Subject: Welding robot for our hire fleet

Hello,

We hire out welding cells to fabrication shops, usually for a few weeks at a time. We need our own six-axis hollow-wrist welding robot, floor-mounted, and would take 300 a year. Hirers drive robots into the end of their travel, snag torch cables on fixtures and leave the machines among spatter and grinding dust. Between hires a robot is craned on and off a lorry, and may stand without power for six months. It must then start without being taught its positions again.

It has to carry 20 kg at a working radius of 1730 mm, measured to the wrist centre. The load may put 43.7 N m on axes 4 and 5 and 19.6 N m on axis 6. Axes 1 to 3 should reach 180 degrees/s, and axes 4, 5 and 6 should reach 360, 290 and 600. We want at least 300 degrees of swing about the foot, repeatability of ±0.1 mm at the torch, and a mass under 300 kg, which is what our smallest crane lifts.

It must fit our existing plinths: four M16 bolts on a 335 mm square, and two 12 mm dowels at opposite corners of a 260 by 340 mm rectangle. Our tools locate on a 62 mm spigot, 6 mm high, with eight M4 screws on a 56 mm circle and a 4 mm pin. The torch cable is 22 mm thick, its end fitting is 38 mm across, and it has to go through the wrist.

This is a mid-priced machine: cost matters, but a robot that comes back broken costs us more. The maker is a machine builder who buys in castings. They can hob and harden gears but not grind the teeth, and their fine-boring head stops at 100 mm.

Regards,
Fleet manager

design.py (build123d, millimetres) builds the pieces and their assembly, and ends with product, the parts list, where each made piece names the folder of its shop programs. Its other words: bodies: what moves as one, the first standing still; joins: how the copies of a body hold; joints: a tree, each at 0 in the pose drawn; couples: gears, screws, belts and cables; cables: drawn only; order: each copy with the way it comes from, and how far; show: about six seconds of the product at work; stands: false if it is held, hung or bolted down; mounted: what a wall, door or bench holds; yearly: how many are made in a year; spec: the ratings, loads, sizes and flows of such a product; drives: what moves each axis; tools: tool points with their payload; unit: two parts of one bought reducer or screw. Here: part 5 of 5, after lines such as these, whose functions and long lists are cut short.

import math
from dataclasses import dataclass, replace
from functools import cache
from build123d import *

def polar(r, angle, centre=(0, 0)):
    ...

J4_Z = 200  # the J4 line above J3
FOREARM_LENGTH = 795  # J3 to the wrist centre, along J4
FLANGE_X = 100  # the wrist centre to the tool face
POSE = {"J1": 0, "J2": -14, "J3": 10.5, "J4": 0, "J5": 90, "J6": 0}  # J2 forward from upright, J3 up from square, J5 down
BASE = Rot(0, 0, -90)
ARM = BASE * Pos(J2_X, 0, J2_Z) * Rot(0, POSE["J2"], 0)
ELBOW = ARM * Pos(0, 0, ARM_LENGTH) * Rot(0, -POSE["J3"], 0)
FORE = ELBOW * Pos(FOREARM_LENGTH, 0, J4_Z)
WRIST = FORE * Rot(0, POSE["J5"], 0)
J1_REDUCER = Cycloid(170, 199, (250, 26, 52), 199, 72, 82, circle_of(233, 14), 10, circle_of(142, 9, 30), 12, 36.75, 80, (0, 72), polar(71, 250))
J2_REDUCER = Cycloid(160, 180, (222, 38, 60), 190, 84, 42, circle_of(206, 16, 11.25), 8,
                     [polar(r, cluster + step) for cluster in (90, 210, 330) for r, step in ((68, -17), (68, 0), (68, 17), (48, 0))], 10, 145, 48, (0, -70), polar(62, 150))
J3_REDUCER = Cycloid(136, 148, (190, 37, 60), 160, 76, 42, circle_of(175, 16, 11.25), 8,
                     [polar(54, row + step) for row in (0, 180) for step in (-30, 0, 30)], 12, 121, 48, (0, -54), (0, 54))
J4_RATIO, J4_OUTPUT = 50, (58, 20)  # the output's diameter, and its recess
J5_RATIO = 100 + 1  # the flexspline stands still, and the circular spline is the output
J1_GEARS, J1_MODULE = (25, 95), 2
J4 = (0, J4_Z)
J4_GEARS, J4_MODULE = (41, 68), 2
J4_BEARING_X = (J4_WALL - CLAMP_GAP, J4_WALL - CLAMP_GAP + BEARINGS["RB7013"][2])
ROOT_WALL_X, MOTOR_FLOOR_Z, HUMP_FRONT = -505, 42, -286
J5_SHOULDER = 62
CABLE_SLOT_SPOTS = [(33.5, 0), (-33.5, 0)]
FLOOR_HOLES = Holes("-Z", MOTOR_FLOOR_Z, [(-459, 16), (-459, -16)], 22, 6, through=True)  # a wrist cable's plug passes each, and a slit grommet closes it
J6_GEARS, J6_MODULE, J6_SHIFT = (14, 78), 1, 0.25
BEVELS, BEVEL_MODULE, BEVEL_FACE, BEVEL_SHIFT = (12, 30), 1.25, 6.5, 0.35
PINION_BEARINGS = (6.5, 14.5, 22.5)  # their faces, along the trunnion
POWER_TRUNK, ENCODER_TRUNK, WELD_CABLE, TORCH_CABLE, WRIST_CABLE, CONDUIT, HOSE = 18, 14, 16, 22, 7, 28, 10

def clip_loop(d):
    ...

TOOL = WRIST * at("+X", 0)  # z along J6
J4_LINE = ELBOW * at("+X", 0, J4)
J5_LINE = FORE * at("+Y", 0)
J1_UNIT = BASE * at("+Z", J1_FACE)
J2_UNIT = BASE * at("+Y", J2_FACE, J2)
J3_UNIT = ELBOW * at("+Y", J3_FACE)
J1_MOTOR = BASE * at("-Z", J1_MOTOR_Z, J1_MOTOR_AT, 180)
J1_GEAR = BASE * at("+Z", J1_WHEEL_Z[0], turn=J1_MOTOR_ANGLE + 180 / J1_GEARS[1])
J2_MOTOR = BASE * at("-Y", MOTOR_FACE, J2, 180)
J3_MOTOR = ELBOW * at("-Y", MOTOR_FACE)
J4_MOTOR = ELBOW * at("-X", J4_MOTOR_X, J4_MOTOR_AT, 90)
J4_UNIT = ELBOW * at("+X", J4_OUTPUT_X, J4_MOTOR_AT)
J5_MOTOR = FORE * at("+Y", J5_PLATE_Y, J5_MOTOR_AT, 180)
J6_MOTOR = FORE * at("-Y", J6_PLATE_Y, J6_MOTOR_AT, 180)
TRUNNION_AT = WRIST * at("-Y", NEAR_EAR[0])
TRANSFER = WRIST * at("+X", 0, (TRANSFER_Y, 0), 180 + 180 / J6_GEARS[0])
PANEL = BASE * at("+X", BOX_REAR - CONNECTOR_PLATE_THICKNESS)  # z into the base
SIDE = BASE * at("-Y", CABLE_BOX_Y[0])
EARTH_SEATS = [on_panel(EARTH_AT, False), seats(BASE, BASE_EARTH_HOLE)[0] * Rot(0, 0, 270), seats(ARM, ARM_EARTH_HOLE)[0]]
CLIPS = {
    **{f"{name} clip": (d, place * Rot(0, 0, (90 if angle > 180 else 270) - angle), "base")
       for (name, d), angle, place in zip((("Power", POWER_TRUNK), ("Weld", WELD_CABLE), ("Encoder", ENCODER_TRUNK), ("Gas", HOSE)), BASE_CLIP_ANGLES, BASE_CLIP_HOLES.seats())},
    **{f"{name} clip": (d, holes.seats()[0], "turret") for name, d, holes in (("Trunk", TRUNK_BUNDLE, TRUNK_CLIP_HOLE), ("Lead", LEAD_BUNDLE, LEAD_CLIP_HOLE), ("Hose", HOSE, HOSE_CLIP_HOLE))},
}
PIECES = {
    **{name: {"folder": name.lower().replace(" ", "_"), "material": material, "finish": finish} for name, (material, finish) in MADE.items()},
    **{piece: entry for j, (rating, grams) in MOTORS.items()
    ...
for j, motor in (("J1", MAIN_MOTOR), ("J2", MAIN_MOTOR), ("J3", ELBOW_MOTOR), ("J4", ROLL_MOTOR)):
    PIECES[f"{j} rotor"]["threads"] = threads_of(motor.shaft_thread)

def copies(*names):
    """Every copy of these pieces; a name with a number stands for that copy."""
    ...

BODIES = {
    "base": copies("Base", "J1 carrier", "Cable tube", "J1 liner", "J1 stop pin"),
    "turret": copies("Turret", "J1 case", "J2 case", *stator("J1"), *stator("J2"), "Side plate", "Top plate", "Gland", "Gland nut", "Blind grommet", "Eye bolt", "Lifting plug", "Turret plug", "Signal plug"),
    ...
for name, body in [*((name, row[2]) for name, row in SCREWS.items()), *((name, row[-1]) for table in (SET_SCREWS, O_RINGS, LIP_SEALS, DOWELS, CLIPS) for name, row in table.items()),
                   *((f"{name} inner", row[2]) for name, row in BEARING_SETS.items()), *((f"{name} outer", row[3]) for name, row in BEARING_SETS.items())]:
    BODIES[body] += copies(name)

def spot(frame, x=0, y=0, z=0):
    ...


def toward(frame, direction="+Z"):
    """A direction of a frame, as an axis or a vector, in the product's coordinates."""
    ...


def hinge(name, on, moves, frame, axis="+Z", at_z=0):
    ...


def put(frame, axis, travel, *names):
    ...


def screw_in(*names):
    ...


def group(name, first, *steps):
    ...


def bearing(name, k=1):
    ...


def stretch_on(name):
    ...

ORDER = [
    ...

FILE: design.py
    group("elbow", ("Elbow housing",), put(ELBOW, "-Y", 60, "@J3 drive"), *screw_in("J3 case screw"), put(ELBOW, "+Y", 130, "@J3 motor"), *screw_in("J3 motor screw", "J3 vent plug"), put(ELBOW, "-Y", 75, "J3 gear screw"), put(ELBOW, "-Y", 26, "Buffer", "Thread plug"),
          put(ELBOW, "+X", 105, "J4 inner seal"), stretch_on("J4 circlip"), put(ELBOW, "-X", 80, *bearing("J4 main bearing")), put(ELBOW, "-X", 68, "Clamp ring"), *screw_in("Clamp ring screw"),
          put(ELBOW, "+X", 125, "@J4 shaft"), put(ELBOW, "+X", 18, "J4 nose seal"), put(ELBOW, "+X", 40, "@J4 motor"), *screw_in("J4 motor screw"),
          put(ELBOW, "-X", 72, "@J4 drive"), *screw_in("J4 case screw"), put(ELBOW, "-X", 50, "J4 generator screw"), put(ELBOW, "-X", 26, "J4 pinion"), *screw_in("J4 pinion screw"),
          put(ELBOW, "-X", 68, "J4 wheel"), put(ELBOW, "-X", 82, "J4 wheel screw"), put(ELBOW, "-X", 8, "Gear cover dowel"), put(ELBOW, "-X", 14, "Gear gasket"),
          put(ELBOW, "-X", 14, "@gear cover"), *screw_in("Gear cover screw"), stretch_on("Grommet")),
    put(ARM, "+Y", 75, "@elbow"), *screw_in("J3 carrier screw", "J3 grease plug"),
    put(ELBOW, "+X", 210, "J4 liner"), put(FORE, "+X", 10, "Root dowel"), put(FORE, "+X", 20, "Forearm"), put(FORE, "+X", 10, "Root washer"), *screw_in("Root screw"), put(FORE, "+X", 45, "Cable bush"),
    stretch_on("Floor grommet"),
    group("sleeve", ("Eccentric sleeve",), *(put(TOOL, "+Z", 35, f"Needle bearing-{k}") for k in (1, 2))),
    group("transfer shaft", ("Transfer shaft",), *(put(TOOL, "-Z", 50, name) for name in ("Thrust washer-2", "@sleeve", "Thrust washer-1", "Wheel shim"))),
    group("flange", ("Tool flange",), put(TOOL, "-Z", 20, *bearing("J6 bearing")), put(TOOL, "-Z", 20, "J6 liner"), put(TOOL, "-Z", 30, "J6 gear"), *screw_in("J6 gear screw")),
    group("wrist", ("Wrist body",), put(TOOL, "-Z", 125, "@transfer shaft"), *screw_in("Sleeve screw"),
          put(TOOL, "-Z", 10, "End cap"), put(TOOL, "+Z", 40, "J6 inner seal"), put(TOOL, "+Z", 45, "@flange"), stretch_on("Cap O-ring"),
          put(TOOL, "+Z", 22, "Bearing cap"), *screw_in("Cap screw", "J6 grease plug", "J6 vent plug", "Bevel grease plug", "Bevel vent plug"), put(TOOL, "+Z", 18, "J6 outer seal")),
    group("J5 drive", ("J5 flexspline", "J5 circular spline", "J5 wave generator"), put(FORE, "-Y", 8, "J5 dowel")),
    put(FORE, "+X", 130, "@wrist"), put(FORE, "+Y", 55, "@J5 drive"), *screw_in("J5 case screw", "J5 output screw"),
    {"put": copies("Bevel wheel"), "path": [[9 * v for v in toward(WRIST, "-X")], [70 * v for v in toward(WRIST, "-Y")]]}, put(TRANSFER, "+X", 60, "Bevel pin"),
    group("trunnion", ("Trunnion",), *(put(TRUNNION_AT, "-Z", 30, *bearing("Pinion bearing", k)) for k in (2, 1)), put(TRUNNION_AT, "-Z", 15, "Pinion shim"), put(TRUNNION_AT, "-Z", 50, "Bevel pinion"),
          put(TRUNNION_AT, "+Z", 26, "Pinion seal"), put(TRUNNION_AT, "+X", 40, "Pinion key"), put(TRUNNION_AT, "-Z", 24, *bearing("J5 bearing"))),
    put(FORE, "-Y", 35, "Trunnion O-ring"), put(FORE, "-Y", 45, "@trunnion"), *screw_in("Trunnion screw"),
    put(FORE, "+Y", 28, "J5 pulley-2"), put(FORE, "-Y", 30, "J6 pulley"), *screw_in("J5 pulley screw", "J6 pulley screw"),
    put(FORE, "+Y", 140, "@J5 motor"), {"put": ["J5 belt-1"], "in_place": "wound"}, *screw_in("J5 plate screw"),
    put(FORE, "-Y", 130, "@J6 motor"), {"put": ["J6 belt-1"], "in_place": "wound"}, *screw_in("J6 plate screw"),
    put(FORE, "-Y", 20, "Cover gasket-1"), put(FORE, "-Y", 20, "Right cover"), *screw_in("Right cover screw"),
    put(FORE, "+Y", 25, "Wrist plug"), *screw_in("Wrist plug screw"), put(FORE, "+Y", 20, "Cover gasket-2"), put(FORE, "+Y", 20, "Left cover"), *screw_in("Left cover screw"),
    put(ELBOW, "-Y", 40, "Elbow plug"), *screw_in("Elbow plug screw"), put(ELBOW, "-Y", 45, "Elbow cover"), *screw_in("Elbow cover screw"),
    put(BASE, "-Y", 95, "Turret plug", "Signal plug"), *screw_in("Turret plug screw", "Signal plug screw"), put(ARM, "-Y", 70, "Cable saddle", "Conduit saddle"), *screw_in("Saddle screw"),
    put(BASE, "-Z", 60, "Power clip", "Weld clip", "Encoder clip", "Gas clip"), *screw_in("Base clip screw"), put(BASE, "+Z", 60, "Trunk clip"), put(BASE, "+Z", 60, "Clip screw-3"),
    put(BASE, "+Z", 430, "Lead clip"), put(BASE, "+Z", 430, "Clip screw-1"), put(BASE, "+Y", 30, "Hose clip"), put(BASE, "+Y", 12, "Clip screw-2"),
    group("side plate", ("Side plate",), put(SIDE, "+Z", 14, "Gland"), put(SIDE, "-Z", 12, "Gland nut"), put(SIDE, "+Z", 6, "Blind grommet")),
    put(SIDE, "+Z", 14, "@side plate"), *screw_in("Side plate screw"), put(BASE, "+Z", 10, "Top plate"), *screw_in("Top plate screw"), put(BASE, "+Z", 14, "Eye bolt", "Lifting plug"),
    group("connector plate", ("Connector plate",), put(PANEL, "-Z", 12, "Standoff"), put(PANEL, "-Z", 28, "Power connector", "Encoder connector", "Welding socket", "Gas union", "Battery"),
          put(PANEL, "+Z", 26, "Socket nut", "Union nut"), put(PANEL, "+Z", 10, "Battery board"), *screw_in("Connector screw", "Board screw", "Battery screw", "Earth screw"),
          *(put(PANEL, "+Z", 10, name) for name in ("Earth washer-1", "Earth lug-1", "Earth nut"))),
    *(put(EARTH_SEATS[k], "+Z", 10, f"{name}-{k + 1}") for k in (1, 2) for name in ("Earth washer", "Earth lug")), *screw_in("Base earth screw", "Arm earth screw"),
    put(PANEL, "-Z", 30, "@connector plate"), *screw_in("Connector plate screw"),
    put(ELBOW, "+Z", 12, "Feeder bracket"), *screw_in("Bracket screw"), put(ELBOW, "+Z", 100, "Rear connector", "Rear nut"), *screw_in("Stand screw"),
    put(ELBOW, "+Y", 10, "Feeder plate"), *screw_in("Feeder plate screw"),
    put(TOOL, "+Z", 10, "Tool pin"), put(TOOL, "+Z", 12, "Mount ring"), *screw_in("Mount screw"), put(TOOL, "-Y", 10, "Mount strap"), put(TOOL, "+Y", 10, "Mount block"), *screw_in("Strap screw", "Block screw"),
    put(TOOL, "+Z", 10, "Torch bush-1"), put(TOOL, "-Z", 10, "Torch bush-2"), put(TOOL, "+Z", 45, "Shock sensor", "Torch boot", "Neck clamp", "Torch neck", "Insulator", "Nozzle seat", "Gas nozzle"), put(TOOL, "+Y", 18, "Torch screw"),
    put(TOOL, "-Z", 230, "Cable sleeve", "Cable ferrule", "Cable nut"),
]

LINKS = {"base": BASE, "turret": BASE, "lower arm": ARM, "elbow": ELBOW, "forearm": FORE, "flange": TOOL}


def cable(d, finish, *runs):
    """A cable through runs (link, points in its frame). It leaves each point on the arc through its neighbours."""
    stops = [(link, Vector(spot(LINKS[link], *p))) for link, points in runs for p in points]
    chords = [b - a for (_, a), (_, b) in zip(stops, stops[1:])]
    ways = [(a.normalized() * b.length + b.normalized() * a.length).normalized() for a, b in zip(chords[:1] + chords, chords + chords[-1:])]
    return {"d": d, "finish": finish, "through": [[link, list(p), [round(v, 3) for v in on]] for (link, p), on in zip(stops, ways)]}


def gripped(name, sense, offset=(0, 0)):
    """Where a cable enters and leaves a clip. offset: the radius and angle at which it lies in a bundle."""
    d, place, _ = CLIPS[name]
    u, v = polar(*offset, clip_loop(d))
    return [tuple((place * Pos(u, sense * y, v)).position) for y in (-7, 7)]


def coil(x, last):
    """A wrist cable's slack: two loose turns for J5 or one and a half for J6 round the J4 shaft, which tighten to its waist or open to a radius of 62 as J4 turns."""
    return [(x + 14.2 * (90 - angle) / 360, *polar(44, angle, J4)) for angle in range(90, last - 1, -45)]


def wound(x, last, lead, side, tail):
    """A wrist cable: from its coil through the bush on one side of the root, and up through a grommet in the motor room's floor."""
    turns, r, (floor_x, floor_y) = coil(x, last), CABLE_SLOT_SPOTS[0][0], FLOOR_HOLES.spots[0]
    root = [(x, side * y, side * z) for x, y, z in ((-577, 24, 33), (-570, 33, 16), (-556, 34, 3), (-543, r, 0), (-535, r, 0), (ROOT_WALL_X, r, 0))]
    rise = [(x, side * y, z) for x, y, z in ((-496, 33, 0), (-465, 21, 16), (floor_x, floor_y, 40), (floor_x, floor_y, 50))]
    return cable(WRIST_CABLE, JACKET, ("elbow", lead + turns[:8]), ("forearm", [(x - FOREARM_LENGTH, y, z - J4_Z) for x, y, z in turns[8:]] + root + rise + tail))


JACKET, EARTH = "black rubber", "green plastic"
# Electrics. The drives, the stop circuit and the welding source stand in cabinets of their own; their cables end at the base's connectors.
#   Motor power, 3 x 220 V from six drives, at the power connector (16 A a pole; J1 and J2 take three poles a phase, J3 two):
#     J1 and J2 13 A, 39 A peak; J3 7.5 A, 22 A peak; J4 and J5 2.6 A, 7.8 A peak; J6 1.6 A, 4.8 A peak.
#     Each drive has its breaker in the cabinet. Cores are 2.5 mm2 for J1 and J2, 1.5 for J3 and 0.5 for the rest.
#   Earth: 4 mm2 leads from the power connector's two earth terminals to a screw of its own in the connector plate and in the base; a core from the turret plug,
#     through the conduit, to a screw in the lower arm; and a core in each motor's cable, which earths the turret, the elbow and the forearm. No bond passes a bearing.
#   Brakes, 24 V 3.6 A from the cabinet's brake relays, in the motors' power cables. The stop buttons drop the drives' contactor and these relays.
#   Encoders, 5 V 0.9 A and one RS-485 pair each, to their drives through the encoder connector.
#   Encoder back-up, 3.6 V 0.3 mA from the battery, through the battery board into the encoder trunk.
#   Shock sensor, 24 V 10 mA, a closed contact in the stop circuit: torch cable, rear connector, sensor lead, conduit, encoder trunk.
#   Welding current, 350 A at 60 %: welding socket, welding cable, rear connector, torch cable. Gas takes the same way through the hose.
#     The stand at the rear connector and the bushes in the mount block keep it off the robot.
#     The wire feeder with its gas valve comes with the welding source and isn't fitted; it goes on the bracket, behind the rear connector.
#   J1 harness: both trunks and the welding cable are torsion cables for 180 degrees a metre. Each is clamped under the base's deck, passes the liner, and rises in a free loop
#     to the clip on the turret: 950 or more between its clamps takes the 170 degrees, and no twist or pull reaches a contact. The hose has a clip at each end too.
#   J4, J5 and J6 have power, brake and encoder in one cable each. The trunks and the conduit are drawn as single cables
#   The power trunk ends at the turret plug: 33 poles for the phases, 7 for the brakes, and earth. The encoder trunk ends at the signal plug: 12 poles for the pairs,
#     2 for 5 V, 6 for the back-up and 2 for the shock sensor, 22 of 24. Both plugs feed J1, J2 and the conduit.
#   The elbow plug feeds J3 to J6: 15 phase and 5 brake poles with earth in its power module, 16 poles in its signal module.
#   The J5 and J6 cables end at the wrist plug under the left cover, 12 poles each
CONDUIT_START = [(-14, -183, 231), (-7, -183, 233), (51, -186, 255), (116, -204, 322)]
CABLES = [
    cable(POWER_TRUNK, JACKET, ("base", [(-288, -100, 75), (-276, -100, 71), (-210, -97, 52), *gripped("Power clip", 1), (-59, -46, 36), (-9, -17, 64), (11, -8, 133), (-3, -13, 222)]),
          ("turret", [(12, -14, 327), (5, -18, 441), (-46, 4, 489), (-107, 26, 479), (-135, 43, 438), (-128, 60, 319), (-131, 43, 281), *gripped("Trunk clip", -1, (8.5, 50)),
                      (-139, -45, 253), (-130, -131, 253), (-105, -166, 247), (-73, -182, 243), (-62, -185, 242)])),
    cable(ENCODER_TRUNK, JACKET, ("base", [(-288, 100, 75), (-276, 101, 71), (-206, 102, 52), *gripped("Encoder clip", -1), (-58, 43, 36), (-12, 19, 61), (7, 14, 147), (5, 9, 232)]),
          ("turret", [(11, 8, 327), (4, 15, 431), (-40, 26, 489), (-104, 47, 487), (-146, 69, 427), (-146, 72, 317), (-141, 39, 255), *gripped("Trunk clip", -1, (10.5, -67)),
                      (-142, -66, 234), (-132, -125, 225), (-103, -165, 216), (-72, -182, 212), (-62, -185, 211)])),
    cable(9, JACKET, ("turret", [(-31, -166, 231), (-23, -156, 234), (28, -104, 246), (46, -43, 248), (46, -29, 248), (46, 16, 267), (14, 34, 308), (-52, 24, 330), (-94, 61, 338), (-81, 103, 338), (-50, 113, 337), (-44, 113, 337)])),  # J1 power and brake
    cable(6, JACKET, ("turret", [(-29, -166, 214), (-25, -158, 218), (40, -68, 260), (47, -43, 257), (47, -29, 257), (41, 14, 289), (9, 36, 334), (-40, 47, 371), (-63, 78, 402), (-46, 104, 414), (-30, 111, 415), (-23, 113, 415)])),  # J1 encoder
    cable(9, JACKET, ("turret", [(-20, -166, 231), (-7, -157, 231), (54, -89, 240), (55.5, -43, 248), (55.5, -29, 248), (66, 16, 263), (48, 34, 364), (28, 40, 440), (44, 46, 482), (58, 48, 498), (65, 49, 505)])),  # J2 power and brake
    cable(6, JACKET, ("turret", [(-20, -166, 214), (-15, -159, 217), (56, -72, 262), (54, -43, 257), (54, -29, 257), (54, 5, 290), (52, 19, 360), (43, 58, 444), (57, 108, 491), (80, 124, 503), (86, 127, 505)])),  # J2 encoder
    cable(CONDUIT, JACKET, ("turret", CONDUIT_START),  # conduit with the leads of J3 to J6
          ("lower arm", [(-40, -215, -33), (-40, -200, 148), (-40, -200, 172), (-46, -206, 260), (-63, -217, 360), (-34, -216, 460), (-17, -197, 560), (-20, -188, 654), (15, -211, 790)]),
          ("elbow", [(41, -203, 54), (114, -145, 138), (138, -140, 164), (150, -140.5, 178)])),
    cable(8, JACKET, ("elbow", [(190, -126, 174), (191, -120, 175), (197, -65, 173), (195, -34, 148), (181, -23, 118), (153, 3, 88), (146, 33, 74), (140, 54, 60), (113, 79, 20), (93, 81, 5), (85, 81, 0)])),  # J3 power and brake
    cable(6, JACKET, ("elbow", [(178, -126, 171), (180, -116, 171), (187, -71, 167), (185, -29, 143), (171, -10, 114), (153, 11, 92), (142, 34, 82), (128, 68, 64), (101, 101, 30), (72, 113, 6), (64, 115, 0)])),  # J3 encoder
    cable(WRIST_CABLE, JACKET, ("elbow", [(193, -126, 184), (196, -117, 183), (208, -67, 171), (202, -31, 144), (185, -16, 115), (159, 9, 85), (155, 37, 80), (164, 70, 92), (188, 102, 134), (196, 108, 160), (198, 109, 167.5)])),  # J4
    wound(188, -630, [(189, -126, 197), (189, -119, 203), (188, -60, 238)], 1, [(-461, 25, 73), (-460, 63, 80), (-456, 82, 51), (-455, 83, 38), (-455, 83, 30)]),  # J5
    wound(195.1, -450, [(194, -126, 191), (195, -116, 200), (197, -78, 229)], -1, [(-460, -9, 78), (-456, 31, 101), (-448, 70, 79), (-445, 82, 49), (-445, 83, 38), (-445, 83, 30)]),  # J6
    cable(WRIST_CABLE, JACKET, ("forearm", [(-372.5, 42, 82), (-380, 42, 82), (-398, 44, 81), (-425, 71, 61), (-425, 82, 36), (-425, 83, 30)])),  # the J5 motor's flying lead
    cable(WRIST_CABLE, JACKET, ("forearm", [(-444.5, -32, 82), (-449, -29, 84), (-466, -3, 96), (-467, 36, 101), (-446, 73, 88), (-436, 83, 52), (-435, 83, 38), (-435, 83, 30)])),  # the J6 motor's

    cable(WELD_CABLE, JACKET, ("base", [(-280, -58, 56), (-267, -59, 54), (-206, -61, 46), *gripped("Weld clip", 1), (-71, -27, 36), (-24, -5, 60), (-4, 3, 152), (-13, 3, 220)]),
          ("turret", [(-9, -2, 342), (2, -4, 386), (-35, 18, 501), (-114, 44, 499), (-156, 53, 434), (-159, 62, 314), (-155, 35, 262), *gripped("Trunk clip", -1, (9.5, 194)), (-155, -78, 249),
                      (-151, -149, 246), (-146, -198, 243), (-146, -236, 243), (-141, -276, 247), (-65, -342, 294), (33, -383, 361), (102, -402, 440), (125, -380, 524), (98, -315, 627)]),
          ("lower arm", [(-42, -266, 245), (-42, -266, 267), (-40, -276, 307), (-29, -277, 384), (-37, -275, 454), (-41, -268, 482), (-42, -254, 525), (-42, -254, 547), (-49, -248, 630), (-80, -229, 728)]),
          ("elbow", [(-80, -195, 99), (-38, -160, 145), (-8, -113, 171), (-11, -64, 186), (-25, -30, 194), (-29, -22, 196)])),
    cable(HOSE, "red plastic", ("base", [(-286, 60, 102), (-277, 60, 97), (-234, 60, 73), (-186, 58, 52), *gripped("Gas clip", -1), (-87, 26, 26), (-6, -1, 43), (7, 4, 76), (17, -2, 248)]),  # gas hose
          ("turret", [(27, -8, 339), (54, -28, 458), *gripped("Hose clip", -1), (62, -22, 620), (25, -3, 668), (-63, 23, 696)]),
          ("lower arm", [(-445, 50, 453), (-489, 24, 641), (-429, -6, 734), (-333, -44, 807)]),  # 1320 long from its clip; J2 and J3 draw 1150 at most
          ("elbow", [(-217, -69, 135), (-149, -40, 175), (-99, -14, 185), (-90, -10, 186)])),
    cable(TORCH_CABLE, JACKET, ("elbow", [(-10, -10, 196), (3, -9, 196), (96, -3, 196)]),  # torch cable, 980 long; a straight wrist draws 957
          ("forearm", [(-490, 0, -2), (-330, 0, -2), (-228, 0, 17), (-144, 0, 54), (-75, 0, 53), (-25, 0, 21)]), ("flange", [(0, 0, 45), (0, 0, 103), (0, 0, 152)])),
    cable(4, JACKET, ("elbow", [(-40, -16, 175), (-31, -21, 173), (28, -68, 153), (84, -117, 104), (111, -128, 112), (134, -133, 130), (157, -132, 158), (164, -131, 168)])),  # shock sensor
    cable(2, "red plastic", ("base", [(-284, 28, 56), (-280, 28, 57), (-262, 28, 70), (-286, 28, 82), (-292.4, 28, 82)])),  # battery plus to board
    cable(2, "black plastic", ("base", [(-284, 28, 53), (-278, 28, 54), (-259, 28, 70), (-285, 28, 85), (-292.4, 28, 84.5)])),  # battery minus to board
    cable(5, JACKET, ("base", [(-292.4, -18, 94), (-288, -16, 95), (-269, 11, 106), (-263, 50, 115), (-268, 86, 111), (-283, 98, 107), (-288, 100, 106)])),  # board to encoder connector
    cable(4, EARTH, ("base", [(-288, -100, 42), (-284, -97, 41), (-274, -85, 38), (-267, -50, 30), (-269, 20, 29), (-281, 54, 35), (-294, 61, 47), (-296.3, 62, 51)])),  # the connector plate's earth
    cable(4, EARTH, ("base", [(-288, -100, 108), (-284, -100, 108), (-264, -92, 102), (-259, -62, 78), (-261.7, -31, 66), (-261.7, -27, 66)])),  # the base's
    cable(4, EARTH, ("turret", CONDUIT_START), ("lower arm", [(-40, -215, -33), (-45, -208, 5), (-60, -196, 37), (-64, -191.7, 64), (-64, -191.7, 70)])),  # the lower arm's; it leaves the conduit by a sleeve
]

product = {
    "name": "Six-axis welding robot, 20 kg, 1730 mm",
    "yearly": 300,
    "pieces": PIECES,
    "bodies": BODIES,
    "joins": [[first, second, "press"] for first, second in (
        ("J1 seal-1", "Turret-1"), ("J1 liner-1", "Cable tube-1"), ("J1 gear bearing outer-1", "Turret-1"), ("J1 gear bearing inner-1", "J1 centre gear-1"),
        ("J4 rear seal-1", "Gear cover-1"), ("J4 inner seal-1", "Elbow housing-1"), ("J4 nose seal-1", "Elbow housing-1"), ("J4 nose bearing inner-1", "J4 shaft-1"), ("Wheel dowel-1", "J4 shaft-1"),
        ("J4 main bearing outer-1", "Elbow housing-1"), ("J4 nose bearing outer-1", "Elbow housing-1"),
        ("J5 bearing outer-1", "Forearm-1"), ("J5 bearing inner-1", "Trunnion-1"), ("J6 inner seal-1", "Wrist body-1"), ("J6 outer seal-1", "Bearing cap-1"), ("Tool pin-1", "Tool flange-1"),
        ("Pinion seal-1", "Trunnion-1"), ("End cap-1", "Wrist body-1"), ("J1 dowel-1", "J1 carrier-1"), ("J2 dowel-1", "J2 carrier-1"), ("J3 dowel-1", "J3 carrier-1"), ("Root dowel-1", "J4 shaft-1"),
        ("Bevel pin-1", "Transfer shaft-1"), ("Bevel pin-1", "Bevel wheel-1"),
        *((ring, seat) for name, seat in (("Pinion bearing outer", "Trunnion-1"), ("Pinion bearing inner", "Bevel pinion-1"), ("Needle bearing", "Eccentric sleeve-1"),
                                          ("Standoff", "Connector plate-1"), ("Cable bush", "J4 shaft-1"), ("Gear cover dowel", "Elbow housing-1"), ("Pilot ring", "Lower arm-1")) for ring in copies(name)))],
    "joints": [
        hinge("J1", "base", "turret", J1_UNIT),
        hinge("J2", "turret", "lower arm", J2_UNIT),
        hinge("J3", "lower arm", "elbow", J3_UNIT, "-Z"),
        hinge("J4", "elbow", "forearm", J4_LINE, at_z=J4_BEARING_X[1]),
        hinge("J5", "forearm", "wrist", J5_LINE),
        hinge("J6", "wrist", "flange", TOOL, at_z=78),
        hinge("J1 gear", "turret", "J1 gear", J1_GEAR),
        hinge("J4 pinion", "elbow", "J4 pinion", J4_UNIT, at_z=10),
        hinge("J5 generator", "forearm", "J5 generator", J5_LINE, at_z=J5_SHOULDER),
        hinge("J6 transfer", "wrist", "J6 transfer", TRANSFER, at_z=36),
        hinge("J6 pinion", "wrist", "J6 pinion", TRUNNION_AT, at_z=PINION_BEARINGS[1]),
        *(hinge(f"{j} rotor", on, f"{j} rotor", motor) for j, on, motor in (("J1", "turret", J1_MOTOR), ("J2", "turret", J2_MOTOR), ("J3", "elbow", J3_MOTOR),
                                                                           ("J4", "elbow", J4_MOTOR), ("J5", "forearm", J5_MOTOR), ("J6", "forearm", J6_MOTOR))),
    ],
    "couples": [
        {"follows": "J1 gear", "drive": "J1", "ratio": -J1_REDUCER.ratio, "between": ["J1 centre gear-1", "J1 carrier-1"], "unit": True},
        {"follows": "J1 rotor", "drive": "J1 gear", "ratio": J1_GEARS[1] / J1_GEARS[0], "between": ["J1 pinion-1", "J1 wheel-1"]},
        {"follows": "J2 rotor", "drive": "J2", "ratio": -J2_REDUCER.ratio, "between": ["J2 input gear-1", "J2 carrier-1"], "unit": True},
        {"follows": "J3 rotor", "drive": "J3", "ratio": -J3_REDUCER.ratio, "between": ["J3 input gear-1", "J3 carrier-1"], "unit": True},
        {"follows": "J4 pinion", "drive": "J4", "ratio": -J4_GEARS[1] / J4_GEARS[0], "between": ["J4 pinion-1", "J4 wheel-1"]},
        {"follows": "J4 rotor", "drive": "J4 pinion", "ratio": J4_RATIO, "between": ["J4 wave generator-1", "J4 flexspline-1"], "unit": True},
        {"follows": "J5 generator", "drive": "J5", "ratio": J5_RATIO, "between": ["J5 wave generator-1", "J5 circular spline-1"], "unit": True},
        {"follows": "J5 rotor", "drive": "J5 generator", "between": ["J5 pulley-1", "J5 pulley-2"], "belt": "J5 belt-1"},
        {"follows": "J6 transfer", "drive": "J6", "ratio": -J6_GEARS[1] / J6_GEARS[0], "between": ["Transfer shaft-1", "J6 gear-1"]},
        {"follows": "J6 pinion", "drive": "J6 transfer", "ratio": -BEVELS[1] / BEVELS[0], "between": ["Bevel pinion-1", "Bevel wheel-1"]},
        # The pinion lies on the J5 axis, so this rotor also turns 3.44 times J5's angle to keep the flange still. A couple has one driver
        {"follows": "J6 rotor", "drive": "J6 pinion", "between": ["J6 motor pulley-1", "J6 pulley-1"], "belt": "J6 belt-1"},
    ],
    # N m at the joint: the lesser of what the reducer bears and of motor x ratio x efficiency
    "drives": [{"joint": j, "by": [f"{j} motor-1", f"{j} rotor-1"], "rated": rated, "peak": peak, "speed": speed, "brake": True, **({"with": "J5"} if j == "J6" else {})}
               for j, rated, peak, speed in (("J1", 980, 2450, 180), ("J2", 1100, 3000, 180), ("J3", 460, 1380, 180), ("J4", 70, 205, 360), ("J5", 52, 107, 290), ("J6", 26.5, 50, 600))],
    "tools": [{"on": "Tool flange-1", "at": spot(TOOL, z=FLANGE_X), "payload_kg": 20}],
    "cables": CABLES,
    "order": ORDER,
    "show": [
        {"move": {"J1": -45, "J2": 42, "J3": -12, "J4": 25, "J5": -45, "J6": -190}, "seconds": 1.6},
        {"move": {"J1": -15, "J2": 36, "J3": -22, "J4": 8, "J5": -52, "J6": -70}, "seconds": 1, "steady": True},
        {"move": {"J1": 15, "J2": 36, "J3": -22, "J4": -8, "J5": -52, "J6": 70}, "seconds": 1, "steady": True},
        {"move": {"J1": 45, "J2": 42, "J3": -12, "J4": -25, "J5": -45, "J6": 190}, "seconds": 1, "steady": True},
        {"move": dict.fromkeys(POSE, 0), "seconds": 1.6},
    ],
    "stands": False,
    "mounted": ["Base-1"],
    "spec": {"grams": 260000, "mates": [["Base-1", "holes 335"], ["Tool flange-1", "PCD 56"]],
             "loads": [{"joint": j, "newton_metres": moment} for j, moment in (("J4", 43.7), ("J5", 43.7), ("J6", 19.6))]},
}
